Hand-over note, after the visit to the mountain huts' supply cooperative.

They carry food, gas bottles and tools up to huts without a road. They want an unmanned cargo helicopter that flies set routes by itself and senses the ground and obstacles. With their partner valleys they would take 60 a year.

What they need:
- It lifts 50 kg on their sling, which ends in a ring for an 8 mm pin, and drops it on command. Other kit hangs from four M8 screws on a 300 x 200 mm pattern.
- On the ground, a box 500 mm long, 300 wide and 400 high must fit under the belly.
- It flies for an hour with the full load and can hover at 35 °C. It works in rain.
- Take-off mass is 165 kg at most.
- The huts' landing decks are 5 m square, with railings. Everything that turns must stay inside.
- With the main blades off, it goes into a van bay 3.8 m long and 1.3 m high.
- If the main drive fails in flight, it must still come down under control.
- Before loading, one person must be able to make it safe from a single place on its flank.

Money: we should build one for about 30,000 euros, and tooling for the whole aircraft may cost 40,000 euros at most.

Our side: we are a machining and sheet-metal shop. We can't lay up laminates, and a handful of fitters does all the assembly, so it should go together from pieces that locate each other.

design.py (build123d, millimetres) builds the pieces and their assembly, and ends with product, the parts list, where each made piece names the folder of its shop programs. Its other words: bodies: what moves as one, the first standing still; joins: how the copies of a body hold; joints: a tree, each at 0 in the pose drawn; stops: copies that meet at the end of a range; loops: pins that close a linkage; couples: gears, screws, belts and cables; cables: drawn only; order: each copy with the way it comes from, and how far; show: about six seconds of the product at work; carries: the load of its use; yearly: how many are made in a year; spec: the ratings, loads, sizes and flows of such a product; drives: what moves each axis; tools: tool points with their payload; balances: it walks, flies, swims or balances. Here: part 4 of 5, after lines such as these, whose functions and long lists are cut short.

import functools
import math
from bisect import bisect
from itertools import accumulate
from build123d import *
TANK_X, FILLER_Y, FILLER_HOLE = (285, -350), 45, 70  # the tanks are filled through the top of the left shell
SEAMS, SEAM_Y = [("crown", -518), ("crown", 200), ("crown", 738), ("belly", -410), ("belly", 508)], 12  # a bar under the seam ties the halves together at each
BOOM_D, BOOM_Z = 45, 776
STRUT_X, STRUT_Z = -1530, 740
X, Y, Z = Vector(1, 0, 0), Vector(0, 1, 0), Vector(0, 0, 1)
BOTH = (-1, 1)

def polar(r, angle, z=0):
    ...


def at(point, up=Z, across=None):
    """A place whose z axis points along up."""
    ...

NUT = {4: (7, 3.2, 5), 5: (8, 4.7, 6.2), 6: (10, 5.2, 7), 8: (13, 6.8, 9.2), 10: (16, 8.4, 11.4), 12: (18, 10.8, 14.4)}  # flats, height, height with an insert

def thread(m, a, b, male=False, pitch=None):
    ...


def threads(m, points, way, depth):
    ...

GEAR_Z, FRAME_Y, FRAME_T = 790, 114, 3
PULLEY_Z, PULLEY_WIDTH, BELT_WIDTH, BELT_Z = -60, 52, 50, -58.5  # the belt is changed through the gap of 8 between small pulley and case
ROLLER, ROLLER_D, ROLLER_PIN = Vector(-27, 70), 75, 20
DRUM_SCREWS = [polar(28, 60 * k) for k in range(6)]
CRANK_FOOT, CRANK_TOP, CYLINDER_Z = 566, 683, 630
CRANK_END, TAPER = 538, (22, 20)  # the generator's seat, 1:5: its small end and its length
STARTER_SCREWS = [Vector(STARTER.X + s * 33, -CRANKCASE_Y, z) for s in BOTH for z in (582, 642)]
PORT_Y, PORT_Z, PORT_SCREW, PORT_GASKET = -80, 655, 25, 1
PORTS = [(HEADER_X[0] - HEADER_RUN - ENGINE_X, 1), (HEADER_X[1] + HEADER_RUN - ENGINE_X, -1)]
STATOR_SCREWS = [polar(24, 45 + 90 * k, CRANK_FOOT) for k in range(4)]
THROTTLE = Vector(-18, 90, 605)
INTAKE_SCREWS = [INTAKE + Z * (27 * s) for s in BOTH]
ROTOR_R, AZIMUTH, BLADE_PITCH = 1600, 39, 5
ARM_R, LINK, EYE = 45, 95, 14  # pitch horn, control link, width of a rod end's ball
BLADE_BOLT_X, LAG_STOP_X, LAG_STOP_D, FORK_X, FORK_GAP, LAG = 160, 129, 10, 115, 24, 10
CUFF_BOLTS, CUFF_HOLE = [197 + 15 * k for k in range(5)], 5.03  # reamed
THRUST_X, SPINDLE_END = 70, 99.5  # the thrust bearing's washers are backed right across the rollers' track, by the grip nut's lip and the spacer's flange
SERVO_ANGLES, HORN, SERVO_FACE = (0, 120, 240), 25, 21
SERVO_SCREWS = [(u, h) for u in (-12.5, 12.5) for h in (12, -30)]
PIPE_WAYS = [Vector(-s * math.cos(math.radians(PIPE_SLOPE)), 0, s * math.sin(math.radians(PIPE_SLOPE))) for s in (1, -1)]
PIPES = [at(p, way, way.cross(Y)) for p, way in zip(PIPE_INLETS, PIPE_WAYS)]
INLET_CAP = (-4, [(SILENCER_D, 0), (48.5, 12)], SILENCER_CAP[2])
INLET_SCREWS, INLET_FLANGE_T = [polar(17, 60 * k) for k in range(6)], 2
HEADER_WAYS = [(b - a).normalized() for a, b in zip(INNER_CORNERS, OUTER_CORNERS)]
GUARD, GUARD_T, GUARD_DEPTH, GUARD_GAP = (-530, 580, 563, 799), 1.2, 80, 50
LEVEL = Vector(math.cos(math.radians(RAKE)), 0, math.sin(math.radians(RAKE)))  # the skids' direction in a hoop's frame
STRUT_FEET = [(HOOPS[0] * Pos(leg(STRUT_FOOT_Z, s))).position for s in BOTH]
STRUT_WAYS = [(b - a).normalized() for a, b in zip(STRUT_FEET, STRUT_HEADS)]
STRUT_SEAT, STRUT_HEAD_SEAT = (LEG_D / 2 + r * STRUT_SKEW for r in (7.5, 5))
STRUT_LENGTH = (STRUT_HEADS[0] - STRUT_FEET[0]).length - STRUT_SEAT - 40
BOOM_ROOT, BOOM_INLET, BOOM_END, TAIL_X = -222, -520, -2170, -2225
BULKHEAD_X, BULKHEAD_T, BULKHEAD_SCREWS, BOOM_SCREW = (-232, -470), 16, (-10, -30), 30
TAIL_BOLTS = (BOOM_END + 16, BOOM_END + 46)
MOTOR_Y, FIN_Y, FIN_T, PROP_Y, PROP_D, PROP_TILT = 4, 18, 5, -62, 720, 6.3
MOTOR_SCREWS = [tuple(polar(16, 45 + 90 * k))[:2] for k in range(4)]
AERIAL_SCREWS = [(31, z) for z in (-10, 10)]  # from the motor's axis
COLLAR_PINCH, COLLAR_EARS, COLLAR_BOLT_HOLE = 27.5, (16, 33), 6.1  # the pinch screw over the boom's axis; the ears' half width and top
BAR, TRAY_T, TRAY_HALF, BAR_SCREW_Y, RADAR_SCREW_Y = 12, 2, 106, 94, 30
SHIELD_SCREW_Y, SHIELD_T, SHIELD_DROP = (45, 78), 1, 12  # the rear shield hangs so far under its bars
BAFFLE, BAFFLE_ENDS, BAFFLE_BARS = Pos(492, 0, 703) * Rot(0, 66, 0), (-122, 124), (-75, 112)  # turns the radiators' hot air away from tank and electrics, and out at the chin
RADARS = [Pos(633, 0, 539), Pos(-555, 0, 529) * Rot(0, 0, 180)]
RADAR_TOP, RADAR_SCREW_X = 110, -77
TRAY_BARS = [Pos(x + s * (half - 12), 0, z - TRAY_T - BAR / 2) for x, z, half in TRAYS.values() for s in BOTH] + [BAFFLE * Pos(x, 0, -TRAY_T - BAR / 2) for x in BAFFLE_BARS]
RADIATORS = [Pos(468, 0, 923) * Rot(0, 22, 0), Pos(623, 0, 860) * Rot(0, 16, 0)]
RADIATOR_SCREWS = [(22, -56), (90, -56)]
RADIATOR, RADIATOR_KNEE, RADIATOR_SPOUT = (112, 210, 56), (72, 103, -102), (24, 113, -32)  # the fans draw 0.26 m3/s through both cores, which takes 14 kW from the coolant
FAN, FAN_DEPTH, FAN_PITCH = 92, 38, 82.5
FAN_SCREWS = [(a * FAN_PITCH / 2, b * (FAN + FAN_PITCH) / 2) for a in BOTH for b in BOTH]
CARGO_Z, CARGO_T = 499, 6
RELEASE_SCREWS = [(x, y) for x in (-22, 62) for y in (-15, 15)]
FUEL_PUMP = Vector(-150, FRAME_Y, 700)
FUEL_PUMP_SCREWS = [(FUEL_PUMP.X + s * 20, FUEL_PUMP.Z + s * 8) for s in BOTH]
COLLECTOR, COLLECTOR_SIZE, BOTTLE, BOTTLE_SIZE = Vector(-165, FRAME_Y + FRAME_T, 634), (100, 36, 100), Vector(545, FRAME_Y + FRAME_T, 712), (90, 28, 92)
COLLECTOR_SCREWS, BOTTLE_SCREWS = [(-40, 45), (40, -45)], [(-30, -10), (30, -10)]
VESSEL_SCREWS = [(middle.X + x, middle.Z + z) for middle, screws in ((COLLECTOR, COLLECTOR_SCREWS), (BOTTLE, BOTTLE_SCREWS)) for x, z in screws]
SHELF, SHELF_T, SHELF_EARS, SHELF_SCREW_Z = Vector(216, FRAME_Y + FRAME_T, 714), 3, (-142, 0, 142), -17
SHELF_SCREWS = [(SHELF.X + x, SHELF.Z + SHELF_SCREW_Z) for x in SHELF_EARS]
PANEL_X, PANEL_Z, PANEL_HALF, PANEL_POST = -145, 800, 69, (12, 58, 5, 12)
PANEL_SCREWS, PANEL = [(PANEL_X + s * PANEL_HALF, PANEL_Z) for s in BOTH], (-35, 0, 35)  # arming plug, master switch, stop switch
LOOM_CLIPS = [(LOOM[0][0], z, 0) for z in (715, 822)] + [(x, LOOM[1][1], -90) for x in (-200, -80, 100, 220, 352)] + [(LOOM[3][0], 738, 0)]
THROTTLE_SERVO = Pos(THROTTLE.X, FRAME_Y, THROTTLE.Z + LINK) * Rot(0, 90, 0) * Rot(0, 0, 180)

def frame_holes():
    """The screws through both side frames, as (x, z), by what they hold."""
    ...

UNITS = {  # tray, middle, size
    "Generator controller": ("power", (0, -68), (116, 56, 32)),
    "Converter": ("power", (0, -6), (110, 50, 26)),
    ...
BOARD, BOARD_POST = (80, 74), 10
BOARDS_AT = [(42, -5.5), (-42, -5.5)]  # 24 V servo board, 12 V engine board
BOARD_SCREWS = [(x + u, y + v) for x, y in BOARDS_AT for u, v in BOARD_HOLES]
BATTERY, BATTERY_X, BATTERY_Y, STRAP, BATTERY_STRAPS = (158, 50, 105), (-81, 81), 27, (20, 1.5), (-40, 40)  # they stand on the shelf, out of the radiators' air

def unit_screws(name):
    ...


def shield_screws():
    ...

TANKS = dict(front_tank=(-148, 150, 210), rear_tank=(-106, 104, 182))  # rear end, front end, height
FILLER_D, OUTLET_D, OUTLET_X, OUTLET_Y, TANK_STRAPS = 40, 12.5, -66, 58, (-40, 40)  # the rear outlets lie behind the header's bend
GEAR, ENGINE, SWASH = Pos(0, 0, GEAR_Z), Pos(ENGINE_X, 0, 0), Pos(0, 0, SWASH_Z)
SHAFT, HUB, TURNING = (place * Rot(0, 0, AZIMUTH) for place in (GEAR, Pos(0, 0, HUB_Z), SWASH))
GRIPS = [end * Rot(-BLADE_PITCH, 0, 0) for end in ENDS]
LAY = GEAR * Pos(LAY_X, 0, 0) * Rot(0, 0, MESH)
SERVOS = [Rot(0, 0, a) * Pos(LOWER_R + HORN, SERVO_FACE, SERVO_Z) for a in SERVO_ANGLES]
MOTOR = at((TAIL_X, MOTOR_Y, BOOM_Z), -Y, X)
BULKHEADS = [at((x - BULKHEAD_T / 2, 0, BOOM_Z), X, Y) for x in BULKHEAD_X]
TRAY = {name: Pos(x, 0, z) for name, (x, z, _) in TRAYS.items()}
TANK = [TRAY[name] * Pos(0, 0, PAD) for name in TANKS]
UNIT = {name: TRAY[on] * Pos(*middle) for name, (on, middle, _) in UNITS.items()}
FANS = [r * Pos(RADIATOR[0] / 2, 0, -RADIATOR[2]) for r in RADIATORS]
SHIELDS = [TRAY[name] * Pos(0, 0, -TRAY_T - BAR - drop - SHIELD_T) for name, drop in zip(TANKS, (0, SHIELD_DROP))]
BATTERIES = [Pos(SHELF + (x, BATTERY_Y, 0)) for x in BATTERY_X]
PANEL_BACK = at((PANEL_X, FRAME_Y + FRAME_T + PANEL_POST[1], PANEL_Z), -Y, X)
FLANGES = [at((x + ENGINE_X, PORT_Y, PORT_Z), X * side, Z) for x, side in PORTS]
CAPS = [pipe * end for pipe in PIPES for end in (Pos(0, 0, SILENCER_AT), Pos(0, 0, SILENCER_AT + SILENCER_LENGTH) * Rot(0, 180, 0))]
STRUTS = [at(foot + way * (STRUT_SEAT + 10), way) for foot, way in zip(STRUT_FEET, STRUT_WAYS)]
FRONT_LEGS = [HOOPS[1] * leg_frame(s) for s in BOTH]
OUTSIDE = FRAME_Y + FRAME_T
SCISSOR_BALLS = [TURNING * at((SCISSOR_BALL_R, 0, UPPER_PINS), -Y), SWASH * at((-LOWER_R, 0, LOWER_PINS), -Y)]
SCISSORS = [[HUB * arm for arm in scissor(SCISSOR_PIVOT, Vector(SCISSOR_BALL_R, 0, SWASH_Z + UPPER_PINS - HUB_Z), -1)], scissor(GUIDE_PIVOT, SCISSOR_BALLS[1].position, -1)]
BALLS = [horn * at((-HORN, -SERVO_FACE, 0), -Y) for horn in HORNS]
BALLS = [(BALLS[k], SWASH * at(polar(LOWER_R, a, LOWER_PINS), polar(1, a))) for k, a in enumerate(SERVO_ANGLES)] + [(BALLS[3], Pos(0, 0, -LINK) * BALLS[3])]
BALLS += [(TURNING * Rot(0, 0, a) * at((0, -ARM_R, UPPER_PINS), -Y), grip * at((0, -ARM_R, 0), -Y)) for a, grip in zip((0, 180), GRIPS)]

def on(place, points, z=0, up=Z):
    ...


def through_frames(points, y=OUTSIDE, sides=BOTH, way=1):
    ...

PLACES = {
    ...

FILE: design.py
    "Cuff bolt": [g * Pos(x, 0, FORK_GAP / 2 - 0.02) for g in GRIPS for x in CUFF_BOLTS],
    "Cuff nut": [g * at((x, 0, 0.02 - FORK_GAP / 2), -Z) for g in GRIPS for x in CUFF_BOLTS],
    "Bulkhead": BULKHEADS,
    "Boom cap": [b * Rot(0, 0, 180) for b in BULKHEADS],
    "Boom screw": [b * at((s * BOOM_SCREW, 14, BULKHEAD_T / 2), Y) for b in BULKHEADS for s in BOTH],
    "Boom": [Pos(BOOM_END, 0, BOOM_Z)],
    "Boom grommet": [Pos(BOOM_INLET, 0, BOOM_Z)],
    "Strut collar": [at((STRUT_X, 0, BOOM_Z), X, Y)],
    "Strut": STRUTS,
    "Strut plug": [s * end for s in STRUTS for end in (Pos(), at(Z * STRUT_LENGTH, -Z))],
    "Strut screw": [at(foot - way * STRUT_HEAD_SEAT, -way) for foot, way in zip(STRUT_FEET, STRUT_WAYS)],
    "Collar bolt": [at((STRUT_X, -6 - EYE, STRUT_Z), -Y)],
    "Collar nut": [at((STRUT_X, 6 + EYE, STRUT_Z), Y)],
    "Collar screw": [at((STRUT_X, -COLLAR_EARS[0], BOOM_Z + COLLAR_PINCH), -Y)],
    "Tail mount": [Pos(BOOM_END, 0, BOOM_Z)],
    "Tail bolt": [Pos(x, 0, BOOM_Z + BOOM_D / 2) for x in TAIL_BOLTS],
    "Tail nut": [at((x, 0, BOOM_Z - BOOM_D / 2), -Z) for x in TAIL_BOLTS],
    "Fin": [at((TAIL_X, FIN_Y + FIN_T, BOOM_Z), -Y, X)],
    "Tail stator": [MOTOR],
    "Tail bell": [MOTOR],
    "Motor screw": on(MOTOR, MOTOR_SCREWS, MOTOR_Y - FIN_Y - FIN_T, -Z),
    "Propeller": [MOTOR * Pos(0, 0, MOTOR_Y - PROP_Y) * Rot(0, 0, 90 + PROP_TILT)],
    "Propeller washer": [MOTOR * Pos(0, 0, MOTOR_Y - PROP_Y + 8)],
    "Propeller nut": [MOTOR * Pos(0, 0, MOTOR_Y - PROP_Y + 11)],
    "Aerial": [Pos(TAIL_X + AERIAL_SCREWS[0][0], FIN_Y + FIN_T, BOOM_Z)],
    "Aerial screw": on(MOTOR, AERIAL_SCREWS, MOTOR_Y - FIN_Y - FIN_T - 5, -Z),
    "Tank tray": [TRAY[name] * Pos(0, 0, -TRAY_T) for name in TANKS],
    "Power tray": [TRAY["power"] * Pos(0, 0, -TRAY_T)],
    "Control tray": [TRAY["control"] * Pos(0, 0, -TRAY_T)],
    "Battery tray": [Pos(SHELF)],
    "Shelf screw": through_frames(SHELF_SCREWS, OUTSIDE + SHELF_T, [1]),
    "Shelf nut": through_frames(SHELF_SCREWS, FRAME_Y, [1], -1),
    "Air baffle": [BAFFLE * Pos(0, 0, -TRAY_T)],
    "Tray screw": [bar * Pos(0, s * BAR_SCREW_Y, BAR / 2 + TRAY_T) for bar in TRAY_BARS for s in BOTH],
    "Heat shield": SHIELDS,
    "Shield spacer": on(SHIELDS[1], shield_screws(), SHIELD_T),
    "Shield screw": [p for shield in SHIELDS for p in on(shield, shield_screws(), 0, -Z)],
    "Tank pad": [TRAY[name] for name in TANKS],
    "Front tank": TANK[:1],
    "Rear tank": TANK[1:],
    "Filler cap": [t * Pos(0, FILLER_Y, size[2]) for t, size in zip(TANK, TANKS.values())],
    "Tank outlet": [TANK[0] * Pos(OUTLET_X, OUTLET_Y, 0) * Rot(0, 0, 150), TANK[1] * Pos(OUTLET_X, -OUTLET_Y, 0) * Rot(0, 0, 90)],
    "Tank tee": [TANK[1] * Pos(OUTLET_X, OUTLET_Y, 0)],
    "Front strap": [TRAY["front_tank"] * Pos(x, 0, 0) for x in TANK_STRAPS],
    "Rear strap": [TRAY["rear_tank"] * Pos(x, 0, 0) for x in TANK_STRAPS],
    "Battery": BATTERIES,
    "Battery strap": [b * Pos(x, 0, 0) for b in BATTERIES for x in BATTERY_STRAPS],
    "Generator controller": [UNIT["Generator controller"]],
    "Converter": [UNIT["Converter"]],
    "Tail controller": [UNIT["Tail controller"]],
    "Flight computer": [UNIT["Flight computer"]],
    "Coolant pump": [UNIT["Coolant pump"]],
    "Contactor": [UNIT["Contactor"]],
    "Overflow bottle": [Pos(BOTTLE)],
    "Collector": [Pos(COLLECTOR)],
    "Vessel screw": through_frames(VESSEL_SCREWS, FRAME_Y, [1], -1),
    "Unit screw": [p for name in UNITS for p in on(UNIT[name], unit_screws(name), -TRAY_T, -Z)],
    "Panel post": through_frames(PANEL_SCREWS, sides=[1]),
    "Switch panel": [PANEL_BACK * Pos(0, 0, -TRAY_T)],
    "Panel screw": through_frames(PANEL_SCREWS, FRAME_Y, [1], -1) + through_frames(PANEL_SCREWS, OUTSIDE + PANEL_POST[1] + TRAY_T, [1]),
    "Master switch": [PANEL_BACK * Pos(PANEL[1], 0, 0)],
    "Stop switch": [PANEL_BACK * Pos(PANEL[2], 0, 0)],
    "Arming plug": [PANEL_BACK * Pos(PANEL[0], 0, 0)],
    "Fuel pump": [Pos(FUEL_PUMP)],
    "Pump screw": through_frames(FUEL_PUMP_SCREWS, sides=[1]),
    "Servo board": [TRAY["control"] * Pos(*BOARDS_AT[0], BOARD_POST)],
    "Engine board": [TRAY["control"] * Pos(*BOARDS_AT[1], BOARD_POST)],
    "Board post": on(TRAY["control"], BOARD_SCREWS),
    "Board foot screw": on(TRAY["control"], BOARD_SCREWS, -TRAY_T, -Z),
    "Board screw": on(TRAY["control"], BOARD_SCREWS, BOARD_POST + 1.6),
    "Radiator": RADIATORS,
    "Fans": FANS,
    "Fan screw": [p for fans in FANS for p in on(fans, FAN_SCREWS, -FAN_DEPTH, -Z)],
    "Radar": RADARS,
    "Radar screw": [r * Pos(RADAR_SCREW_X, s * RADAR_SCREW_Y, RADAR_TOP + BAR) for r in RADARS for s in BOTH],
}


def placed(name, piece):
    return [place * piece for place in PLACES[name]]


def every(*names):
    """The copies of each piece named; a name that ends in a number is one copy."""
    return [copy for name in names for copy in ([f"{name}-{k + 1}" for k in range(len(PLACES[name]))] if name in PLACES else [name])]


def some(name, *numbers):
    return [f"{name}-{k}" for k in numbers]


def place_of(copy):
    name, _, k = copy.rpartition("-")
    return PLACES[name][int(k) - 1]


def made(folder, material, finish, **more):
    return {"folder": folder, "material": material, "finish": finish, **more}


def unit(name, finish, grams, **more):
    return {"bought": name, "finish": finish, "grams": grams, **more}


PIECES = {
    "Right shell": made("right_shell", "PC", "white paint"),
    "Left shell": made("left_shell", "ASA", "white paint"),
    "Right fairing": made("right_fairing", "ASA", "white paint"),
    "Left fairing": made("left_fairing", "ASA", "white paint"),
    "Skin washer": unit("rubber bevel washer 5 x 13 x 3", "black rubber", 0.4, material="rubber EPDM"),
    "Skin screw": {"bought": "ISO7380 M5x16", "finish": "blackened steel"},
    "Nose washer": unit("silicone bevel washer 5 x 13 x 3", "white rubber", 0.4, material="silicone"),
    "Nose screw": {"bought": "ISO7380 M5x16", "finish": "white paint"},
    "Seam bar": made("seam_bar", "aluminium 6061-T6", "aluminium"),
    "Seam washer": unit("silicone washer 5 x 12 x 1.5", "white rubber", 0.2, material="silicone"),
    "Seam screw": {"bought": "ISO7380 M5x12", "finish": "stainless steel"},
    "Rear shell post": made("rear_shell_post", "aluminium 6061-T6", "aluminium"),
    "Front shell post": made("front_shell_post", "aluminium 6061-T6", "aluminium"),
    "Low shell post": made("low_shell_post", "aluminium 6061-T6", "aluminium"),
    "Nose post": made("nose_post", "aluminium 6061-T6", "aluminium"),
    "Post screw": {"bought": "ISO7380 M5x10"},
    "Former": made("former", "aluminium 6061-T6", "aluminium"),
    "Boom sleeve": unit("rubber sleeve 44 x 49 x 30", "black rubber", 11, material="rubber EPDM"),
    "Rear hoop": made("rear_hoop", "aluminium 6061-T6", "aluminium"),
    "Front hoop": made("front_hoop", "aluminium 6061-T6", "aluminium"),
    "Skid": made("skid", "aluminium 6061-T6", "aluminium"),
    "Rail": made("rail", "aluminium 6061-T6", "aluminium"),
    "Hose tie": unit("cable tie 8 mm", "black plastic", 1, material="PA6", flexible=True),
    "Brace": made("brace", "aluminium 6061-T6", "aluminium"),
    "Brace plug": unit("ribbed tube plug 16 x 1.5", "light grey plastic", 1, material="LDPE"),
    "Brace screw": {"bought": "ISO7380 M5x50", "finish": "blackened steel"},
    "Brace nut": {"bought": "ISO7040 M5"},
    "Hook": made("hook", "aluminium 6061-T6", "aluminium"),
    "Hook screw": {"bought": "ISO7380 M4x40", "finish": "blackened steel"},
    "Hook nut": {"bought": "ISO10511 M4"},
    "Saddle": made("saddle", "aluminium 6061-T6", "black paint"),
    "Saddle cap": made("saddle_cap", "aluminium 6061-T6", "black paint"),
    "Saddle screw": {"bought": "ISO4762 M6x25"},
    "Side frame": made("side_frame", "aluminium 7075-T6", "black paint"),
    "Frame screw": {"bought": "ISO7380 M6x12"},
    "Cross bar": made("cross_bar", "aluminium 6061-T6", "aluminium"),
    "Trim weight": made("trim_weight", "mild steel S235", "zinc steel"),
    "Loom clip": unit("cushioned cable clip 18 x 34", "black rubber", 6),
    "Lead clip": unit("cushioned cable clip 10", "black rubber", 3),
    "Clip screw": {"bought": "ISO7380 M4x12"},
    "Clip nut": {"bought": "ISO10511 M4"},
    "Right engine rail": made("right_engine_rail", "aluminium 6061-T6", "aluminium"),
    "Left engine rail": made("left_engine_rail", "aluminium 6061-T6", "aluminium"),
    "Clinch nut": {"bought": "CLINCH M6"},
    "Cargo post": made("cargo_post", "aluminium 6061-T6", "aluminium"),
    "Cargo plate": made("cargo_plate", "aluminium 7075-T6", "black paint"),
    "Cargo top screw": {"bought": "ISO7380 M8x16"},
    "Cargo screw": {"bought": "ISO7380 M8x20", "finish": "blackened steel"},
    "Release": unit("cargo release, linear servo actuator 24 V 1 A, 150 kg, 8 mm bolt", "black paint", 260, threads=threads(5, RELEASE_SCREWS, Z, 10)),
    "Release bolt": unit("cargo release, linear servo actuator 24 V 1 A, 150 kg, 8 mm bolt", "steel", 17),
    "Release screw": {"bought": "ISO7380 M5x12"},
    "Gear case": made("gear_case", "aluminium 6061-T6", "aluminium"),
    "Gasket": made("gasket", "rubber NBR", "black rubber"),
    "Gear cover": made("gear_cover", "aluminium 6061-T6", "aluminium"),
    "Case dowel": {"bought": "ISO2338 5x14"},
    "Cover screw": {"bought": "ISO4762 M5x16"},
    "Tower": made("tower", "aluminium 6061-T6", "aluminium"),
    "Tower sleeve": made("tower_sleeve", "aluminium 6061-T6", "aluminium"),
    "Tower screw": {"bought": "ISO4762 M6x25"},
    "Mast": made("mast", "alloy steel 42CrMo4", "steel", threads=[thread(35, Z * 174, Z * 182, True, 1.5)]),
    "Wheel": made("wheel", "case-hardening steel 16MnCr5", "steel"),
    "Mast key": unit("parallel key DIN 6885 A 10 x 8 x 28", "steel", 16),
    "Foot bearing inner": unit("ball bearing 6207, 35 x 72 x 17", "steel", 87),
    "Foot bearing outer": unit("ball bearing 6207, 35 x 72 x 17", "steel", 203),
    "Lift bearing inner": unit("angular contact bearing 7207 B 2RS, 35 x 72 x 17, paired", "steel", 87),
    "Lift bearing outer": unit("angular contact bearing 7207 B 2RS, 35 x 72 x 17, paired", "steel", 203),
    "Mast nut": unit("locknut KMK 7, M35 x 1.5", "steel", 60, threads=[thread(35, Z * 0, Z * 8, pitch=1.5)]),
    "Lip seal": unit("shaft seal 25 x 40 x 7 FKM", "black rubber", 8, material="rubber FKM"),
    "Lay seal": unit("shaft seal 30 x 40 x 7 FKM", "black rubber", 7, material="rubber FKM"),
    "Layshaft": made("layshaft", "case-hardening steel 16MnCr5", "steel"),
    "Lay bearing inner": {"bought": "BEARING 6205"},
    "Lay bearing outer": {"bought": "BEARING 6205"},
    "Lay key": unit("parallel key DIN 6885-3 A 8 x 5 x 28", "steel", 8),
    "Lay sleeve": unit("inner ring IR 25 x 30 x 26.5, hardened, plunge-ground for a seal", "steel", 45),
    "Lay washer": made("lay_washer", "structural steel S355", "zinc steel"),
    "Sprag": unit("sprag freewheel bearing CSK 25 PP, 25 x 52 x 15, 85 N m, a keyway in each ring", "steel", 140),
    "Large pulley": made("large_pulley", "aluminium 7075-T6", "aluminium"),
    "Sprag key": unit("parallel key DIN 6885-3 B 6 x 4 x 30", "steel", 6),
    "Sprag plate": made("sprag_plate", "aluminium 6061-T6", "aluminium"),
    "Sprag screw": {"bought": "ISO7380 M4x10"},
    "End washer": unit("washer DIN 440 M8", "steel", 13),
    "End screw": {"bought": "ISO7380 M8x20"},
    "Drain plug": unit("magnetic drain plug M8", "brass", 8, threads=[thread(8, Z * 0, Z * -5, True)]),
    "Breather": unit("breather M8", "brass", 10, threads=[thread(8, Z * 0, Z * -6, True)]),
    "Mast pickup": unit("Hall gear-tooth sensor M8, 5 to 24 V", "brass", 18, threads=[thread(8, Z * 0, Z * -10, True)]),
    "Belt": unit("toothed belt HTD 776-8M-50, aramid cord", "black rubber", 215, material="rubber CR"),
    "Tensioner hub": unit("eccentric belt tensioner, roller 75 x 50 on two sealed bearings, 12000 rpm", "steel", 140),
    "Tensioner roller": unit("eccentric belt tensioner, roller 75 x 50 on two sealed bearings, 12000 rpm", "aluminium", 290),
    "Tensioner screw": {"bought": "ISO4017 M8x75"},
    "Engine": unit("petrol motor: two-stroke opposed twin 500 cm3, water-cooled, 30 kW at 6500 rpm, with injector, ignition and sensors", "aluminium", 14000, threads=threads(5, STATOR_SCREWS, Z, 12) + threads(5, INTAKE_SCREWS, X, 12) + threads(6, STARTER_SCREWS, Y, 14) + [t for x, side in PORTS for t in threads(6, [(x - side * PORT_GASKET, PORT_Y, PORT_Z + s * PORT_SCREW) for s in BOTH], X * -side, 13)]),
    "Crankshaft": unit("petrol motor: two-stroke opposed twin 500 cm3, water-cooled, 30 kW at 6500 rpm, with injector, ignition and sensors", "steel", 3000, threads=threads(8, [Z * 727], -Z, 18) + threads(8, [Z * CRANK_END], Z, 18)),
    "Clutch key": unit("parallel key DIN 6885 A 8 x 7 x 22", "steel", 9),
    "Generator key": unit("parallel key DIN 6885 A 5 x 5 x 14", "steel", 3),
    "Generator stator": unit("flywheel generator 48 V 3 kW, with a ring gear of 88 teeth, module 1.5", "copper", 950),
    "Generator rotor": unit("flywheel generator 48 V 3 kW, with a ring gear of 88 teeth, module 1.5", "blackened steel", 780),
    "Stator screw": {"bought": "ISO4762 M5x16"},
    "Starter": unit("geared starter motor 48 V 1.5 kW, 12 N m, with relay and a sliding pinion of 11 teeth, module 1.5", "dark grey paint", 1150),
    "Starter screw": {"bought": "ISO4762 M6x20"},
    "Clutch shoes": unit("centrifugal clutch 60 N m, engaging at 3000 rpm, with a flanged drum", "steel", 750),
    "Clutch drum": unit("centrifugal clutch 60 N m, engaging at 3000 rpm, with a flanged drum", "blackened steel", 650, threads=threads(6, [p + Z * 730 for p in DRUM_SCREWS], -Z, 13)),
    "Small pulley": made("small_pulley", "aluminium 7075-T6", "aluminium"),
    "Drum screw": {"bought": "ISO4762 M6x20"},
    "Belt flange": made("belt_flange", "aluminium 6061-T6", "aluminium"),
    "Flange screw": {"bought": "ISO7380 M3x8"},
    "Engine post": made("engine_post", "stainless steel 303", "stainless steel"),
    "Mount screw": {"bought": "ISO7380 M8x12"},
    "Foot screw": {"bought": "ISO7380 M8x16"},
    "Throttle body": unit("throttle body 30 mm with air filter", "dark grey paint", 330),
    "Throttle shaft": unit("throttle body 30 mm with air filter", "brass", 35, threads=threads(6, [(-HORN, FRAME_Y + SERVO_FACE - EYE / 2 - THROTTLE.Y, 0)], -Y, 6)),
    "Intake screw": {"bought": "ISO4762 M5x16"},
    "Port flange": made("port_flange", "stainless steel 304", "stainless steel"),
    "Port gasket": unit("graphite exhaust gasket 28, two holes at 50, 1 thick", "dark grey paint", 3),
    "Port screw": {"bought": "ISO4762 M6x16"},
    "Inner header": made("inner_header", "stainless steel 304", "stainless steel"),
    "Header socket": made("header_socket", "stainless steel 304", "stainless steel"),
    "Header seal": unit("graphite and wire-mesh exhaust sleeve 28 x 32 x 25", "dark grey paint", 12),
    "Socket clamp": unit("bolt band clamp 35 x 12, stainless", "blackened steel", 24),
    "Header wrap": unit("silica exhaust wrap, 3 mm, with wire ties", "black", 45, material="glass"),
    "Front header shield": made("front_header_shield", "aluminium 6061-T6", "black paint", inside="aluminium"),
    "Rear header shield": made("rear_header_shield", "aluminium 6061-T6", "black paint", inside="aluminium"),
    "Shield flange": made("shield_flange", "aluminium 5052-H32", "black paint"),
    "Shield bolt": {"bought": "ISO7380 M5x14"},
    "Shield nut": {"bought": "ISO7040 M5"},
    "Upper header": made("upper_header", "stainless steel 304", "stainless steel"),
    "Lower header": made("lower_header", "stainless steel 304", "stainless steel"),
    "Chamber half": made("chamber_half", "stainless steel 304", "bronze"),
    "Neck collar": made("neck_collar", "stainless steel 304", "bronze"),
    "Core tube": made("core_tube", "stainless steel 304", "bronze"),
    "Silencer cap": made("silencer_cap", "stainless steel 304", "stainless steel"),
    "Inlet cap": made("inlet_cap", "stainless steel 304", "stainless steel"),
    "Inlet flange": made("inlet_flange", "stainless steel 304", "stainless steel"),
    "Inlet screw": {"bought": "ISO4762 M3x8", "finish": "blackened steel"},
    "Silencer sleeve": made("silencer_sleeve", "aluminium 6061-T6", "black paint"),
    "Packing": unit("glass wool silencer packing", "white", 35, material="glass"),
    "Cap screw": {"bought": "ISO7380 M3x6"},
    "Outlet": made("outlet", "stainless steel 304", "stainless steel"),
    "Silencer band": unit("band clamp 52 with a glass-cloth liner", "#e6e0cc paint", 38),
    "Neck band": unit("band clamp 30, stainless", "stainless steel", 18),
    "Front hanger": made("front_hanger", "stainless steel 304", "stainless steel"),
    "Rear hanger": made("rear_hanger", "stainless steel 304", "stainless steel"),
    "Hanger post": made("hanger_post", "aluminium 7075-T6", "black paint"),
    "Hanger root screw": {"bought": "ISO7380 M6x16"},
    "Guard post": unit("hexagon spacer M6 x 50, male and female, stainless", "stainless steel", 34, threads=[thread(6, Z * 0, Z * 15), thread(6, Z * GUARD_GAP, Z * (GUARD_GAP + 16), True)]),
    "Band screw": {"bought": "ISO4762 M5x12", "finish": "blackened steel"},
    "Band nut": unit("all-metal locking nut M5, stainless", "stainless steel", 1, threads=[thread(5, Z * 0, Z * NUT[5][1])]),
    "Exhaust guard": made("exhaust_guard", "aluminium 5052-H32", "black paint"),
    "Guard screw": {"bought": "ISO7380 M6x12"},
    "Servo deck": made("servo_deck", "aluminium 5052-H32", "black paint"),
    "Servo": unit("brushless servo actuator 24 V, 12 N m, 20 N m peak, steel gears, absolute sensor, 25 mm horn", "black paint", 400, threads=threads(4, [(u, 0, h) for u, h in SERVO_SCREWS], Y, 10)),
    "Servo horn": unit("brushless servo actuator 24 V, 12 N m, 20 N m peak, steel gears, absolute sensor, 25 mm horn", "steel", 35, threads=threads(6, [(-HORN, EYE / 2 - SERVO_FACE, 0)], Y, 6)),
    "Servo screw": {"bought": "ISO7380 M4x12"},
    "Link": made("link", "aluminium 7075-T6", "aluminium"),
    "Rod end": unit("rod end M6 male, high misalignment, with lock nut", "steel", 14, threads=[thread(6, X * 20, X * 34, True)]),
    "Rod ball": unit("rod end M6 male, high misalignment, with lock nut", "steel", 7),
    "Horn screw": {"bought": "ISO4762 M6x20"},
    "Ball screw": {"bought": "ISO4762 M6x25"},
    "Swash ball": unit("spherical plain bearing GEH 25 C, PTFE-lined, 25 x 47 x 28", "steel", 110),
    "Swash seat": unit("spherical plain bearing GEH 25 C, PTFE-lined, 25 x 47 x 28", "steel", 70),
    "Turning ring": made("turning_ring", "aluminium 7075-T6", "aluminium"),
    "Standing ring": made("standing_ring", "aluminium 7075-T6", "aluminium"),
    "Swash bearing inner": unit("ball bearing 6811 2RS, 55 x 72 x 9", "steel", 25),
    "Swash bearing outer": unit("ball bearing 6811 2RS, 55 x 72 x 9", "steel", 58),
    "Spiral ring": unit("spiral retaining ring for a shaft of 55, 0.8 thick", "blackened steel", 4, flexible=True),
    "Retainer": made("retainer", "aluminium 6061-T6", "aluminium"),
    "Retainer screw": {"bought": "ISO7380 M3x8"},
    "Guide post": made("guide_post", "aluminium 7075-T6", "aluminium"),
    "Guide screw": {"bought": "ISO7380 M5x16"},
    "Scissor fork": made("scissor_fork", "aluminium 7075-T6", "aluminium"),
    "Scissor arm": made("scissor_arm", "aluminium 7075-T6", "aluminium"),
    "Scissor pin": {"bought": "ISO2338 5x22"},
    "Hub": made("hub", "aluminium 7075-T6", "aluminium"),
    "Mast bolt": unit("close-tolerance hexagon bolt M10 x 55, class 12.9, plain shank 40", "steel", 44, threads=[thread(10, Z * -40, Z * -55, True)]),
    "Mast bolt nut": {"bought": "ISO7040 M10"},
    "Pinch screw": {"bought": "ISO4762 M6x25", "finish": "blackened steel"},
    "Teeter pin": unit("hardened and ground hinge pin 12 m6 x 51, with two circlip grooves", "steel", 45),
    "Teeter bush": unit("PTFE-lined steel bush 12 x 14 x 8, ISO 3547", "bronze", 2),
    "Teeter circlip": unit("circlip DIN 471 12 x 1", "blackened steel", 0.5, flexible=True),
    "Damper": unit("polyurethane bush 20 x 34 x 10.4, 90 Shore A", "black rubber", 7, material="TPU"),
    "Spindle": made("spindle", "alloy steel 42CrMo4", "steel"),
    "Shim": unit("support ring 20 x 26 x 2", "steel", 3),
    "Grip bearing inner": unit("needle roller bearing NKI 20/16, 20 x 32 x 16", "steel", 15),
    "Grip bearing outer": unit("needle roller bearing NKI 20/16, 20 x 32 x 16", "steel", 34),
    "Needle bearing": unit("needle roller bearing NK 24/16, 24 x 32 x 16", "steel", 34),
    "Thrust race": unit("roller thrust bearing 81104, 20 x 35 x 10", "steel", 25),
    "Thrust washer": unit("roller thrust bearing 81104, 20 x 35 x 10", "steel", 12),
    "Spindle spacer": made("spindle_spacer", "bearing steel 100Cr6", "steel"),
    "Spindle washer": unit("hardened washer 13 x 25 x 3", "steel", 8),
    "Spindle bolt": unit("hexagon bolt ISO 4017 M12 x 25, class 12.9", "steel", 38, threads=[thread(12, Z * 0, Z * -25, True)]),
    "Grip nut": made("grip_nut", "aluminium 7075-T6", "aluminium", threads=[thread(40, X * 58, X * THRUST_X, True, 1)]),
    "Grip": made("grip", "aluminium 7075-T6", "aluminium", threads=[thread(40, X * 56, X * (THRUST_X + 0.5), pitch=1)]),
    "Pitch arm": made("pitch_arm", "aluminium 7075-T6", "aluminium"),
    "Arm key": unit("parallel key DIN 6885 A 6 x 6 x 25", "steel", 7),
    "Arm screw": {"bought": "ISO4762 M5x16", "finish": "blackened steel"},
    "Blade bolt": unit("close-tolerance hexagon bolt M12 x 60, class 12.9, plain shank 40", "steel", 68, threads=[thread(12, Z * -40, Z * -60, True)]),
    "Blade nut": {"bought": "ISO7040 M12"},
    "Lag bolt": {"bought": "ISO7380 M6x50", "finish": "blackened steel"},
    "Lag nut": {"bought": "ISO7040 M6", "finish": "blackened steel"},
    "Lag sleeve": unit("steel spacer 6 x 10 x 24", "blackened steel", 9),
    "Cuff": made("cuff", "aluminium 7075-T6", "aluminium"),
    "Lag bush": unit("PTFE-lined steel bush 12 x 14 x 20, ISO 3547", "bronze", 6),
    "Blade": made("blade", "aluminium 6061-T6", "#8d9088 paint"),
    "Blade core": made("blade_core", "foam", "light grey plastic"),
    "Blade skin": made("blade_skin", "aluminium 5052-H32", "#8d9088 paint"),
    "Tip cap": made("tip_cap", "PA12", "#d8d8c0 paint"),
    "Cuff bolt": unit("close-tolerance button-head bolt M5 x 32, class 12.9, plain shank 22", "steel", 6, threads=[thread(5, Z * -22, Z * -32, True)]),
    "Cuff nut": {"bought": "ISO7040 M5", "finish": "blackened steel"},
    "Bulkhead": made("bulkhead", "aluminium 6061-T6", "aluminium"),
    "Boom cap": made("boom_cap", "aluminium 6061-T6", "aluminium"),
    "Boom screw": {"bought": "ISO4762 M6x25"},
    "Boom": made("boom", "aluminium 6061-T6", "#6f7173 paint"),
    "Boom grommet": unit("rubber grommet 14 for a hole of 18", "black rubber", 1, material="rubber EPDM"),
    "Strut collar": made("strut_collar", "aluminium 6061-T6", "black paint"),
    "Strut": made("strut", "aluminium 6061-T6", "aluminium"),
    "Strut plug": made("strut_plug", "aluminium 6061-T6", "aluminium"),
    "Strut screw": {"bought": "ISO4762 M6x45"},
    "Collar bolt": {"bought": "ISO7380 M6x45", "finish": "blackened steel"},
    "Collar nut": {"bought": "ISO4032 M6", "finish": "blackened steel"},
    "Collar screw": {"bought": "ISO4762 M4x25"},
    "Tail mount": made("tail_mount", "aluminium 7075-T6", "black paint"),
    "Tail bolt": {"bought": "ISO7380 M5x55"},
    "Tail nut": {"bought": "ISO7040 M5"},
    "Fin": made("fin", "aluminium 7075-T6", "#d3301a paint"),
    "Tail stator": unit("outrunner motor 48 V 135 Kv, 4 kW peak, two sealed bearings", "black paint", 500, threads=threads(4, MOTOR_SCREWS, Z, 9)),
    "Tail bell": unit("outrunner motor 48 V 135 Kv, 4 kW peak, two sealed bearings", "black paint", 290, threads=[thread(8, Z * (MOTOR_Y - PROP_Y + 6), Z * (MOTOR_Y - PROP_Y + 28), True)]),
    "Motor screw": {"bought": "ISO4762 M4x25"},
    "Propeller": unit("carbon propeller 28 x 9", "#1d1d1f plastic", 170),
    "Propeller washer": unit("washer DIN 440 M8", "blackened steel", 13),
    "Propeller nut": {"bought": "ISO7040 M8", "finish": "blackened steel"},
    "Aerial": unit("satellite and datalink aerial, 5 V", "black plastic", 70),
    "Aerial screw": {"bought": "ISO7380 M4x16"},
    "Tank tray": made("tank_tray", "aluminium 5052-H32", "aluminium"),
    "Power tray": made("power_tray", "aluminium 5052-H32", "aluminium"),
    "Control tray": made("control_tray", "aluminium 5052-H32", "aluminium"),
    "Battery tray": made("battery_tray", "aluminium 5052-H32", "aluminium"),
    "Shelf screw": {"bought": "ISO7380 M5x14"},
    "Shelf nut": {"bought": "ISO7040 M5"},
    "Air baffle": made("air_baffle", "aluminium 5052-H32", "black paint"),
    "Tray screw": {"bought": "ISO7380 M5x12"},
    "Heat shield": made("heat_shield", "aluminium 5052-H32", "aluminium"),
    "Shield spacer": unit("hexagon spacer M4 x 12, male and female, stainless", "stainless steel", 4, threads=[thread(4, Z * 0, Z * 9), thread(4, Z * SHIELD_DROP, Z * (SHIELD_DROP + 8), True)]),
    "Shield screw": {"bought": "ISO7380 M4x8"},
    "Tank pad": made("tank_pad", "rubber NBR", "black rubber"),
    "Front tank": made("front_tank", "HDPE", "white plastic"),
    "Rear tank": made("rear_tank", "HDPE", "white plastic"),
    "Filler cap": unit("weld-on filler neck 40 with sealed, vented screw cap and level sender", "black plastic", 55, material="HDPE"),
    "Tank outlet": unit("weld-on tank elbow 6 mm with strainer", "black plastic", 8, material="HDPE"),
    "Tank tee": unit("weld-on tank tee 6 mm with strainer", "black plastic", 9, material="HDPE"),
    "Front strap": unit("webbing strap 20 mm with buckle", "black fabric", 35, material="fabric"),
    "Rear strap": unit("webbing strap 20 mm with buckle", "black fabric", 35, material="fabric"),
    "Battery": unit("lithium battery 12S 44 V 7 Ah, with protection and thermistor", "#23408e plastic", 1800),
    "Battery strap": unit("webbing strap 20 mm with buckle", "black fabric", 18, material="fabric"),
    "Generator controller": unit("generator rectifier and charge controller 48 V 80 A, with bus fuses and a thermostat output for fans", "black paint", 380, threads=threads(4, unit_screws("Generator controller"), Z, 8)),

    "Converter": unit("converter 48 V to 24 V 25 A and 12 V 15 A", "aluminium", 260, threads=threads(4, unit_screws("Converter"), Z, 8)),
    "Tail controller": unit("motor controller 48 V 100 A", "black paint", 240, threads=threads(4, unit_screws("Tail controller"), Z, 8)),
    "Flight computer": unit("dual-channel flight computer 12 V with isolated inertial unit, satellite receiver and datalink", "#b02018 paint", 380, threads=threads(4, unit_screws("Flight computer"), Z, 8)),
    "Coolant pump": unit("coolant pump 12 V 40 W with thermostat", "black plastic", 380, threads=threads(4, unit_screws("Coolant pump"), Z, 8)),
    "Contactor": unit("battery contactor 48 V 150 A, with precharge and a fused coil circuit", "black plastic", 210, threads=threads(4, unit_screws("Contactor"), Z, 8)),
    "Overflow bottle": unit("coolant overflow bottle 0.2 L, half full", "white plastic", 170, threads=threads(4, [(x, 0, z) for x, z in BOTTLE_SCREWS], Y, 8)),
    "Collector": unit("aluminium fuel collector 0.3 L, with two inlet check valves and a float vent valve", "aluminium", 190, threads=threads(4, [(x, 0, z) for x, z in COLLECTOR_SCREWS], Y, 8)),
    "Vessel screw": {"bought": "ISO7380 M4x10"},
    "Unit screw": {"bought": "ISO7380 M4x8"},
    "Panel post": made("panel_post", "aluminium 6061-T6", "aluminium"),
    "Switch panel": made("switch_panel", "aluminium 5052-H32", "black paint"),
    "Panel screw": {"bought": "ISO7380 M5x12"},
    "Master switch": unit("key switch 48 V 3 A, snap-in", "black plastic", 25),
    "Stop switch": unit("latching stop switch, two poles, 48 V 3 A, snap-in", "red plastic", 20),
    "Arming plug": unit("arming plug and socket 48 V 100 A, snap-in", "yellow plastic", 25),
    "Fuel pump": unit("fuel pump 12 V 3 bar with filter", "aluminium", 210, threads=threads(4, [(x - FUEL_PUMP.X, 0, z - FUEL_PUMP.Z) for x, z in FUEL_PUMP_SCREWS], -Y, 8)),
    "Pump screw": {"bought": "ISO7380 M4x10"},
    "Servo board": made("servo_board", "FR4", "green plastic"),
    "Engine board": made("engine_board", "FR4", "green plastic"),
    "Board post": unit("hexagon spacer M3 x 10", "brass", 2, threads=threads(3, [Z * 0], Z, BOARD_POST)),
    "Board foot screw": {"bought": "ISO7380 M3x6"},
    "Board screw": {"bought": "ISO7380 M3x6"},
    "Radiator": unit("aluminium radiator 210 x 112 x 56 with a 1.1 bar cap, filled", "#1b1b1d paint", 1650, threads=[t for s in BOTH for t in threads(6, [(x, s * FRAME_Y, z) for x, z in RADIATOR_SCREWS], Y * -s, 14)] + threads(4, [(RADIATOR[0] / 2 + x, y, -RADIATOR[2]) for x, y in FAN_SCREWS], Z, 9)),
    "Fans": unit("twin fan 2 x 92 x 38, 48 V 116 W, with guards", "black plastic", 520),
    "Fan screw": {"bought": "ISO4762 M4x45", "finish": "blackened steel"},
    "Radar": unit("obstacle and height radar 12 V 4 W", "black plastic", 330, threads=threads(5, [(RADAR_SCREW_X, s * RADAR_SCREW_Y, RADAR_TOP) for s in BOTH], -Z, 12)),
    "Radar screw": {"bought": "ISO7380 M5x20"},
}
BODIES = {
    "frame": every("Side frame"),
    "release bolt": every("Release bolt"),
    "rotor": every("Mast", "Wheel", "Mast key", "Foot bearing inner", "Lift bearing inner", "Mast nut", "Scissor pin-1", "Hub", "Mast bolt", "Mast bolt nut", "Pinch screw", "Teeter bush", "Damper"),
    "layshaft": every("Layshaft", "Lay bearing inner", "Lay key", "Lay sleeve", "Sprag", "Large pulley", "Sprag key", "Sprag plate", "Sprag screw", "Belt flange", "Flange screw", "Lay washer", "End screw-1"),
    "crank": every("End washer", "End screw-2", "End screw-3", "Crankshaft", "Clutch key", "Generator key", "Generator rotor", "Clutch shoes", "Clutch drum", "Small pulley", "Drum screw"),
    "tensioner": every("Tensioner roller"),
    "throttle": every("Throttle shaft", "Rod ball-8", "Horn screw-5"),
    "horn 1": every("Servo horn-1", "Rod ball-1", "Horn screw-1"),
    "horn 2": every("Servo horn-2", "Rod ball-3", "Horn screw-2"),
    "horn 3": every("Servo horn-3", "Rod ball-5", "Horn screw-3"),
    "throttle horn": every("Servo horn-4", "Rod ball-7", "Horn screw-4"),
    "servo link 1": every("Link-1", "Rod end-1", "Rod end-2"),
    "servo link 2": every("Link-2", "Rod end-3", "Rod end-4"),
    "servo link 3": every("Link-3", "Rod end-5", "Rod end-6"),
    "throttle link": every("Link-4", "Rod end-7", "Rod end-8"),
    "pitch link 1": every("Link-5", "Rod end-9", "Rod end-10"),
    "pitch link 2": every("Link-6", "Rod end-11", "Rod end-12"),
    "drive arm": every("Rod end-13", "Scissor arm-1", "Scissor pin-2"),
    "guide arm": every("Rod end-14", "Scissor arm-2", "Scissor pin-4"),
    "standing ring": every("Rod ball-2", "Rod ball-4", "Rod ball-6", "Rod ball-14", "Ball screw-1", "Ball screw-2", "Ball screw-3", "Ball screw-9", "Standing ring", "Swash bearing outer", "Retainer", "Retainer screw"),
    "turning ring": every("Rod ball-9", "Rod ball-11", "Rod ball-13", "Ball screw-4", "Ball screw-6", "Ball screw-8", "Swash seat", "Turning ring", "Swash bearing inner", "Spiral ring"),
    "grip 1": every("Rod ball-10", "Ball screw-5", "Grip bearing outer-1", "Needle bearing-1", "Thrust race-1", "Grip nut-1", "Grip-1", "Pitch arm-1", "Arm key-1", "Arm screw-1", "Arm screw-2", "Blade bolt-1", "Blade nut-1", "Lag bolt-1", "Lag nut-1", "Lag sleeve-1"),
    "grip 2": every("Rod ball-12", "Ball screw-7", "Grip bearing outer-2", "Needle bearing-2", "Thrust race-2", "Grip nut-2", "Grip-2", "Pitch arm-2", "Arm key-2", "Arm screw-3", "Arm screw-4", "Blade bolt-2", "Blade nut-2", "Lag bolt-2", "Lag nut-2", "Lag sleeve-2"),
    "swash ball": every("Swash ball"),
    "drive fork": every("Scissor fork-1"),
    "guide fork": every("Scissor fork-2"),
    "spindle": every("Spindle", "Teeter pin", "Teeter circlip", "Shim", "Grip bearing inner", "Thrust washer", "Spindle spacer", "Spindle washer", "Spindle bolt"),
    "blade 1": every("Cuff-1", "Lag bush-1", "Blade-1", "Blade core-1", "Blade skin-1", "Blade skin-2", "Tip cap-1", "Cuff bolt-1", "Cuff bolt-2", "Cuff bolt-3", "Cuff bolt-4", "Cuff bolt-5", "Cuff nut-1", "Cuff nut-2", "Cuff nut-3", "Cuff nut-4", "Cuff nut-5"),
    "blade 2": every("Cuff-2", "Lag bush-2", "Blade-2", "Blade core-2", "Blade skin-3", "Blade skin-4", "Tip cap-2", "Cuff bolt-6", "Cuff bolt-7", "Cuff bolt-8", "Cuff bolt-9", "Cuff bolt-10", "Cuff nut-6", "Cuff nut-7", "Cuff nut-8", "Cuff nut-9", "Cuff nut-10"),
    "tail rotor": every("Tail bell", "Propeller", "Propeller washer", "Propeller nut"),
}


def pairs(kind, first, second):
    """Joins each copy of one list to the matching copy of the other, or to its only one."""
    first, second = (every(x) if isinstance(x, str) else x for x in (first, second))
    return [[a, second[k * len(second) // len(first)], kind] for k, a in enumerate(first)]


JOINS = [
    *(j for hoop_ in ("Rear hoop", "Front hoop") for j in pairs("weld", "Skid", hoop_) + pairs("weld", "Rail", hoop_)),  # TIG; the welded gear is heat-treated to T6 as one
    *pairs("clamp", "Saddle cap", ["Rear hoop-1", "Front hoop-1"]),
    *pairs("clamp", "Boom cap", "Boom"), *pairs("clamp", "Strut collar", "Boom"), *pairs("glue", "Former", "Boom"), *pairs("press", "Boom sleeve", "Boom"),
    *pairs("press", "Brace plug", "Brace"), *pairs("glue", "Strut plug", "Strut"), *pairs("glue", "Tip cap", "Blade"), *pairs("glue", "Left fairing", "Right fairing"),
    *pairs("press", "Clinch nut", ["Right engine rail-1", "Left engine rail-1"]),
    *pairs("press", "Case dowel", "Gear case"), *pairs("press", "Lip seal", "Tower"), *pairs("press", "Lay seal", "Gear case"),
    *pairs("press", "Wheel", "Mast"), *pairs("press", "Foot bearing inner", "Mast"), *pairs("press", "Foot bearing outer", "Gear case"), *pairs("press", "Lift bearing inner", "Mast"),
    *pairs("press", "Lay bearing inner", "Layshaft"), *pairs("press", "Lay bearing outer", ["Gear case-1", "Gear cover-1"]), *pairs("press", "Sprag", "Large pulley"),
    *pairs("glue", "Tower", "Gear cover"),  # anaerobic flange sealant
    *pairs("press", "Lay sleeve", "Layshaft"),  # on the bearing's k5 seat, wetted with anaerobic sealant against the oil
    # Thread locker. All other screws in tapped holes get it too, and are not listed
    *pairs("glue", "End screw", ["Layshaft-1", "Crankshaft-1", "Crankshaft-1"]), *pairs("glue", "Spindle bolt", "Spindle"), *pairs("glue", "Grip nut", "Grip"), *pairs("glue", "Arm screw", "Grip"),
    *pairs("glue", "Collar nut", "Collar bolt"),
    *pairs("weld", "Port flange", "Inner header"), *pairs("weld", "Header socket", "Inner header"),  # TIG, as all of the exhaust
    *pairs("weld", "Chamber half", ["Upper header-1", "Lower header-1"]), *pairs("weld", "Chamber half", "Core tube"), *pairs("weld", some("Chamber half", 1, 3), some("Chamber half", 2, 4)),
    *pairs("weld", "Inlet flange", "Core tube"), *pairs("weld", "Silencer cap", "Outlet"), *pairs("weld", "Chamber half", "Neck collar"),
    *pairs("weld", "Shield flange", every("Front header shield", "Rear header shield")),  # TIG, stitched in a jig
    *pairs("press", "Header seal", "Header socket"), *pairs("clamp", "Socket clamp", "Header socket"),  # the clamp squeezes the sleeve on the outer header
    *pairs("clamp", "Silencer band", "Silencer sleeve"), *pairs("clamp", "Neck band", some("Chamber half", 1, 3)),
    *pairs("press", "Swash seat", "Turning ring"), *pairs("press", "Swash bearing inner", "Turning ring"),
    *pairs("press", "Scissor pin", ["Hub-1", "Scissor arm-1", "Guide post-1", "Scissor arm-2"]), *pairs("press", "Damper", "Hub"), *pairs("clamp", "Hub", "Mast"),
    *pairs("press", "Teeter pin", "Spindle"), *pairs("snap", "Teeter circlip", "Teeter pin"), *pairs("press", "Teeter bush", "Hub"), *pairs("press", "Lag bush", "Cuff"),
    *pairs("glue", "Blade core", "Blade"), *pairs("glue", "Blade skin", "Blade"), *pairs("glue", "Blade skin", "Blade core"),  # epoxy, in a jig; the blades are then matched in pairs
    *pairs("glue", "Grip bearing outer", "Grip nut"),  # retaining compound: a press fit would pinch the needles
    *pairs("weld", "Filler cap", ["Front tank-1", "Rear tank-1"]), *pairs("weld", "Tank outlet", ["Front tank-1", "Rear tank-1"]), *pairs("weld", "Tank tee", "Rear tank"),  # by hot plate
    *pairs("tie", "Header wrap", "Inner header"), *pairs("snap", "Boom grommet", "Boom"),
    # The straps are buckled and the hose ties ratchet shut
    *pairs("tie", "Front strap", "Front tank"), *pairs("tie", "Rear strap", "Rear tank"), *pairs("tie", "Battery strap", "Battery"),
    *pairs("tie", "Front strap", "Tank tray-1"), *pairs("tie", "Rear strap", "Tank tray-2"), *pairs("tie", "Battery strap", "Battery tray"), *pairs("tie", "Hose tie", "Rail-2"), *pairs("glue", "Tank pad", "Tank tray"),
    *pairs("snap", "Stop switch", "Switch panel"), *pairs("snap", "Master switch", "Switch panel"), *pairs("snap", "Arming plug", "Switch panel"),
]


def joint(name, kind, parent, place, axis=Z, moves=None, **more):
    return {"name": name, "type": kind, "on": parent, "moves": moves or name, "at": place.position, "axis": (place * Pos(axis)).position - place.position, **more}


LINKS = [f"servo link {k}" for k in (1, 2, 3)] + ["throttle link", "pitch link 1", "pitch link 2"]
LINK_BODIES = [(f"horn {k}", "standing ring") for k in (1, 2, 3)] + [("throttle horn", "throttle")] + [("turning ring", f"grip {k}") for k in (1, 2)]
JOINTS = [
    joint("rotor", "hinge", "frame", HUB, -Z),
    # The sprags let the rotor overrun the large pulley, and the clutch lets the crank idle inside its drum. Both are drawn engaged, as in flight
    joint("layshaft", "hinge", "frame", LAY * Pos(0, 0, 40), -Z),
    joint("crank", "hinge", "frame", ENGINE * Pos(0, 0, CYLINDER_Z), -Z),
    joint("tensioner", "hinge", "frame", GEAR * Pos(ROLLER) * Pos(0, 0, BELT_Z + BELT_WIDTH / 2)),
    joint("tail rotor", "hinge", "frame", MOTOR * Pos(0, 0, 30)),
    joint("flap", "hinge", "rotor", HUB, Y, "spindle", range=[-3, 3], holds_by=["Damper-1", "Spindle-1"]),
    *(joint(f"pitch {k + 1}", "hinge", "spindle", grip * Pos(70, 0, 0), -X, f"grip {k + 1}", range=[-10 - BLADE_PITCH, 21 - BLADE_PITCH]) for k, grip in enumerate(GRIPS)),
    *(joint(f"lag {k + 1}", "hinge", f"grip {k + 1}", grip * Pos(BLADE_BOLT_X, 0, 0), Z, f"blade {k + 1}", range=[-LAG, LAG], holds_by=[f"Grip-{k + 1}", f"Cuff-{k + 1}"]) for k, grip in enumerate(GRIPS)),
    joint("collective", "slide", "rotor", TURNING, Z, "swash ball", range=[-15, 15]),
    joint("cyclic", "ball", "swash ball", TURNING, Z, "turning ring", range={"tilt": [-10, 10], "lean": [-10, 10], "turn": [-3, 3]}),
    joint("swash bearing", "hinge", "turning ring", SWASH * Pos(0, 0, -12), Z, "standing ring"),
    *(j for name, base, arms in zip(("drive", "guide"), ("rotor", "frame"), SCISSORS) for j in (joint(f"{name} fork", "hinge", base, arms[0], Y), joint(f"{name} arm", "hinge", f"{name} fork", arms[1], Y))),
    *(joint(f"servo {k + 1}", "hinge", "frame", servo, Y, f"horn {k + 1}", range=[-45, 45]) for k, servo in enumerate(SERVOS)),
    joint("throttle servo", "hinge", "frame", THROTTLE_SERVO, Y, "throttle horn", range=[-40, 40]),
    joint("throttle", "hinge", "frame", Pos(THROTTLE), Y),
    *(joint(link, "ball", bodies[0], balls[0]) for link, bodies, balls in zip(LINKS, LINK_BODIES, BALLS)),
    joint("release", "slide", "frame", Pos(0, 0, CARGO_Z + CARGO_T + 8), X, "release bolt", range=[0, 25]),
]
LOOPS = [
    *({"type": "ball", "between": [link, bodies[1]], "at": balls[1].position, "axis": balls[1].z_axis.direction} for link, bodies, balls in zip(LINKS, LINK_BODIES, BALLS)),
    *({"type": "ball", "between": pair, "at": ball.position, "axis": ball.z_axis.direction} for pair, ball in zip((["drive arm", "turning ring"], ["guide arm", "standing ring"]), SCISSOR_BALLS)),
]


def put(copies, way=None, travel=150, **more):
    copies = every(copies) if isinstance(copies, str) else copies
    return [{"put": copies, **({"from": [round(v, 5) for v in way], "travel": travel} if way is not None else {}), **more}]


def axial(copies, sign=1, travel=60):
    """Screws, nuts and rings go in along their own axes; those that point the same way go in together."""
    steps = {}
    for copy in every(copies) if isinstance(copies, str) else copies:
        steps.setdefault(tuple(round(v, 5) + 0 for v in place_of(copy).z_axis.direction * sign), []).append(copy)
    return [step for way, group_ in steps.items() for step in put(group_, way, travel)]


def group(name, way, travel, *steps, **more):
    return [{"group": name, "steps": [s for part in steps for s in part]}] + put([f"@{name}"], way, travel, **more)


def bearing(name, k, way, travel=150):
    return put([f"{name} inner-{k}", f"{name} outer-{k}"], way, travel)


def rod_end(k):
    return put([f"Rod end-{k}", f"Rod ball-{k}"], -PLACES["Rod end"][k - 1].x_axis.direction, 20)


def link(k, way):
    return group(LINKS[k - 1] + " set", way, 40, put([f"Link-{k}"]), rod_end(2 * k - 1), rod_end(2 * k))


def scissor_steps(k):
    fork, arm = SCISSORS[k - 1]
    return [
        *put([f"Scissor fork-{k}"], fork.x_axis.direction, 20), *axial([f"Scissor pin-{2 * k - 1}"], 1, 30),
        *group(f"scissor {k}", arm.x_axis.direction, 30, put([f"Scissor arm-{k}"]), rod_end(12 + k)), *axial([f"Scissor pin-{2 * k}"], 1, 30),
    ]


def grip_steps(k):
    out, up = GRIPS[k - 1].x_axis.direction, GRIPS[k - 1].z_axis.direction
    return [
        *put([f"Damper-{k}"], out, 70), *put([f"Shim-{k}"], out, 60),
        *group(f"grip nut {k}", out, 60, put([f"Grip nut-{k}"]), bearing("Grip bearing", k, -out, 15)),
        *put([f"Thrust race-{k}", f"Thrust washer-{k}"], out, 40), *put([f"Spindle spacer-{k}"], out, 30), *put([f"Needle bearing-{k}"], out, 20),
        *axial([f"Spindle washer-{k}"]), *axial([f"Spindle bolt-{k}"]), *put([f"Grip-{k}"], out, 70),
        *put([f"Arm key-{k}"], -GRIPS[k - 1].y_axis.direction, 10), *put([f"Pitch arm-{k}"], -GRIPS[k - 1].y_axis.direction, 30), *axial(some("Arm screw", 2 * k - 1, 2 * k)),
        *put([f"Lag sleeve-{k}"], out, 80), *put([f"Lag bolt-{k}"], up, 70), *put([f"Lag nut-{k}"], -up, 20),
    ]


def blade_steps(k):
    out, five = GRIPS[k - 1].x_axis.direction, range(5 * k - 4, 5 * k + 1)
    return [
        *group(
            f"blade set {k}", out, 70, put([f"Blade-{k}"]), put([f"Blade core-{k}"], GRIPS[k - 1].y_axis.direction, 20), axial(some("Blade skin", 2 * k - 1, 2 * k), -1, 15), put([f"Tip cap-{k}"], out, 40),
            put([f"Cuff-{k}"], -out, 100), axial([f"Lag bush-{k}"], 1, 30), axial(some("Cuff bolt", *five)), axial(some("Cuff nut", *five)),
        ),
        *axial([f"Blade bolt-{k}"], 1, 70), *axial([f"Blade nut-{k}"]),
    ]


def tray_steps(tray, k):
    return [*put([tray]), *put(some("Cross bar", 2 * k - 1, 2 * k), -Z, 20), *axial(some("Tray screw", *range(4 * k - 3, 4 * k + 1)))]


def screwed(group_, *which):
    """The screws that hold a unit to the right frame go in as soon as it stands there."""
    points = [p for points in frame_holes().values() for p in points]
    held = frame_holes()[group_]
    return axial(some("Frame screw", *(points.index(held[k - 1]) + 1 for k in which or range(1, len(held) + 1))), 1, 16)


def tank_steps(k, name, *more):
    return group(
        f"{name.lower()} tank set", Y, 300, tray_steps(f"Tank tray-{k}", k), put([f"Tank pad-{k}"], Z, 10),
        put(f"{name} tank", Z, 20), axial([f"Filler cap-{k}"]), axial([f"Tank outlet-{k}"], -1), put(f"{name} strap", in_place="tied"), *more,
        put([f"Heat shield-{k}"], -Z, 10), axial(some("Shield screw", *range(4 * k - 3, 4 * k + 1))),
    ) + screwed("bars", 2 * k - 1, 2 * k)


def unit_steps(tray):
    names = [name for name, u in UNITS.items() if u[0] == tray]
    return [*put(every(*names), Z, 20), *axial([f"Unit screw-{2 * list(UNITS).index(name) + k}" for name in names for k in (1, 2)])]


def header_shield_steps(k, name):
    return group(f"{name.lower()} shield set", HEADER_WAYS[k - 1], 110, put([f"Shield flange-{k}"]), put(f"{name} header shield", -Y, 10))


def pipe_steps(k, header):
    way, side = PIPE_WAYS[k - 1], PIPES[k - 1].x_axis.direction
    axis = CAPS[2 * k - 2].position - way * (INLET_FLANGE_T - INLET_CAP[0])
    ring_of_screws = [step for screw in some("Inlet screw", *range(6 * k - 5, 6 * k + 1)) for step in put([screw], path=[way * -10, (place_of(screw).position - axis) * 4])]
    outlet = group(f"outlet {k}", way, 30, put([f"Silencer cap-{k}"]), put([f"Outlet-{k}"], way, 20))
    return group(
        f"pipe {k}", HEADER_WAYS[k - 1], 120, put([f"Chamber half-{2 * k - 1}"]), put([f"Core tube-{k}"], -side, 30), put([f"Chamber half-{2 * k}"], -side, 50), put([f"Neck collar-{k}"], -way, 40), put([f"Neck band-{k}"], -way, 20), put(header, -way, 30),
        put([f"Inlet flange-{k}"], way, 220), put([f"Inlet cap-{k}"], way, 220), ring_of_screws, put([f"Packing-{k}"], way, 200), put([f"Silencer sleeve-{k}"], way, 210), put([f"Silencer band-{k}"], way, 190),
        outlet, axial(some("Cap screw", *range(6 * k - 5, 6 * k + 1)), 1, 12),
    )


def strut_steps(k):
    way = STRUT_WAYS[k - 1]
    return group(f"strut {k}", Y * (2 * k - 3) + way * 0.15, 60, put([f"Strut-{k}"]), put([f"Strut plug-{2 * k - 1}"], -way, 40), put([f"Strut plug-{2 * k}"], way, 40), rod_end(14 + k))


def clip_steps(name, numbers, before):
    screws = [before + k for k in numbers]
    return axial(some(name, *numbers), 1, 10) + axial(some("Clip screw", *screws), 1, 16) + axial(some("Clip nut", *screws), 1, 12)


def side_steps(k, *more):
    side, posts = Y * (2 * k - 3), [f"{name}-{k}" for name in ("Rear shell post", "Front shell post", "Low shell post", "Nose post")]
    return group(
        f"side {k}", side, 250, put([f"Side frame-{k}"]), put(posts, side, 20), axial(some("Post screw", *range(4 * k - 3, 4 * k + 1))),
        clip_steps("Lead clip", range(4 * k - 3, 4 * k + 1), len(LOOM_CLIPS)), *more,
    )


def washer_steps(kind, numbers, outer):
    """The inner or the outer washers of some screws of one kind, and after the outer ones the screws."""
    screws, count = some(f"{kind} screw", *numbers), len(PLACES[f"{kind} screw"])
    return [step for k, screw in zip(numbers, screws) for step in put([f"{kind} washer-{k + count * outer}"], place_of(screw).z_axis.direction, 10)] + (axial(screws) if outer else [])


def skin_steps(skin, **screws):
    inner, outer = ([step for kind, numbers in screws.items() for step in washer_steps(kind, numbers, side)] for side in (0, 1))
    return inner + skin + outer


def right_shell_steps():
    """The seam bars are screwed to the right shell on the bench."""
    right = range(1, len(SEAMS) + 1)
    bars = [step for k in right for step in axial([f"Seam washer-{k}"], -1, 10) + axial([f"Seam bar-{k}"], -1, 10)]
    return group("right skin", -Y, 300, put("Right shell"), bars, washer_steps("Seam", right, 1))


FRAME_SCREWS = len(PLACES["Frame screw"]) // 2
SERVO_WAYS = [polar(1, a - 45) for a in SERVO_ANGLES]
ORDER = [
    *put("Rear hoop"), *put("Rail", X, 30), *put("Front hoop", X, 40), *put("Skid", -Z, 30),
    *put("Brace", -LEVEL, 20), *axial("Brace plug", 1, 15), *axial("Brace screw"), *axial("Brace nut"),
    *put(["Hook-1"], FRONT_LEGS[0].z_axis.direction, 20), *put(["Hook-2"], FRONT_LEGS[1].z_axis.direction, 20), *axial("Hook screw"), *axial("Hook nut", 1, 20),
    *put("Saddle", Z, 30), *put("Saddle cap", -Z, 30), *axial("Saddle screw"),
    *side_steps(1, put("Hanger post", -Y, 20), axial("Hanger root screw")), *screwed("saddles"),
    *group(
        "power unit", Y, 400,
        put(["Engine-1", "Crankshaft-1"]), put("Generator key", Y, 10), put("Clutch key", Y, 10), put("Generator stator", -Z, 40), axial("Stator screw"), put("Generator rotor", -Z, 30), axial(["End washer-1"]), axial(["End screw-2"]),
        put(["Clutch shoes-1", "Clutch drum-1"], Z, 50), axial(["End washer-2"]), axial(["End screw-3"]), put("Small pulley", Z, 20), axial("Drum screw", 1, 80), put("Starter", -Y, 30), axial("Starter screw"),
        put("Engine post", -Z, 20), axial("Foot screw", 1, 20), put(["Throttle body-1", "Throttle shaft-1"], Y, 60), axial("Intake screw", 1, 18),
        axial("Port gasket", 1, 10), *(group(f"header {k}", FLANGES[k - 1].z_axis.direction, 20, put([f"Inner header-{k}"]), axial([f"Port flange-{k}"], -1, 10), axial([f"Header socket-{k}"], 1, 30), axial([f"Header seal-{k}"], 1, 30)) for k in (1, 2)), axial("Port screw", 1, 25),
        put("Header wrap", in_place="wound"),
        *(group(f"{name.lower()} rail", -Z, 60, put(f"{name} engine rail"), axial(some("Clinch nut", *range(k, k + 4)), 1, 10), put(some("Cargo post", k // 4 + 1, k // 4 + 3), -Z, 10), axial(some("Cargo top screw", k // 4 + 1, k // 4 + 3))) for name, k in (("Right", 1), ("Left", 5))),
        axial("Mount screw"), group("cargo mount", -Z, 50, put("Cargo plate"), put(["Release-1", "Release bolt-1"], Z, 10), axial("Release screw")), axial("Cargo screw"),
    ),
    *screwed("rails"),
    *header_shield_steps(1, "Front"), *header_shield_steps(2, "Rear"), *axial("Shield bolt", 1, 16), *axial("Shield nut", 1, 12),
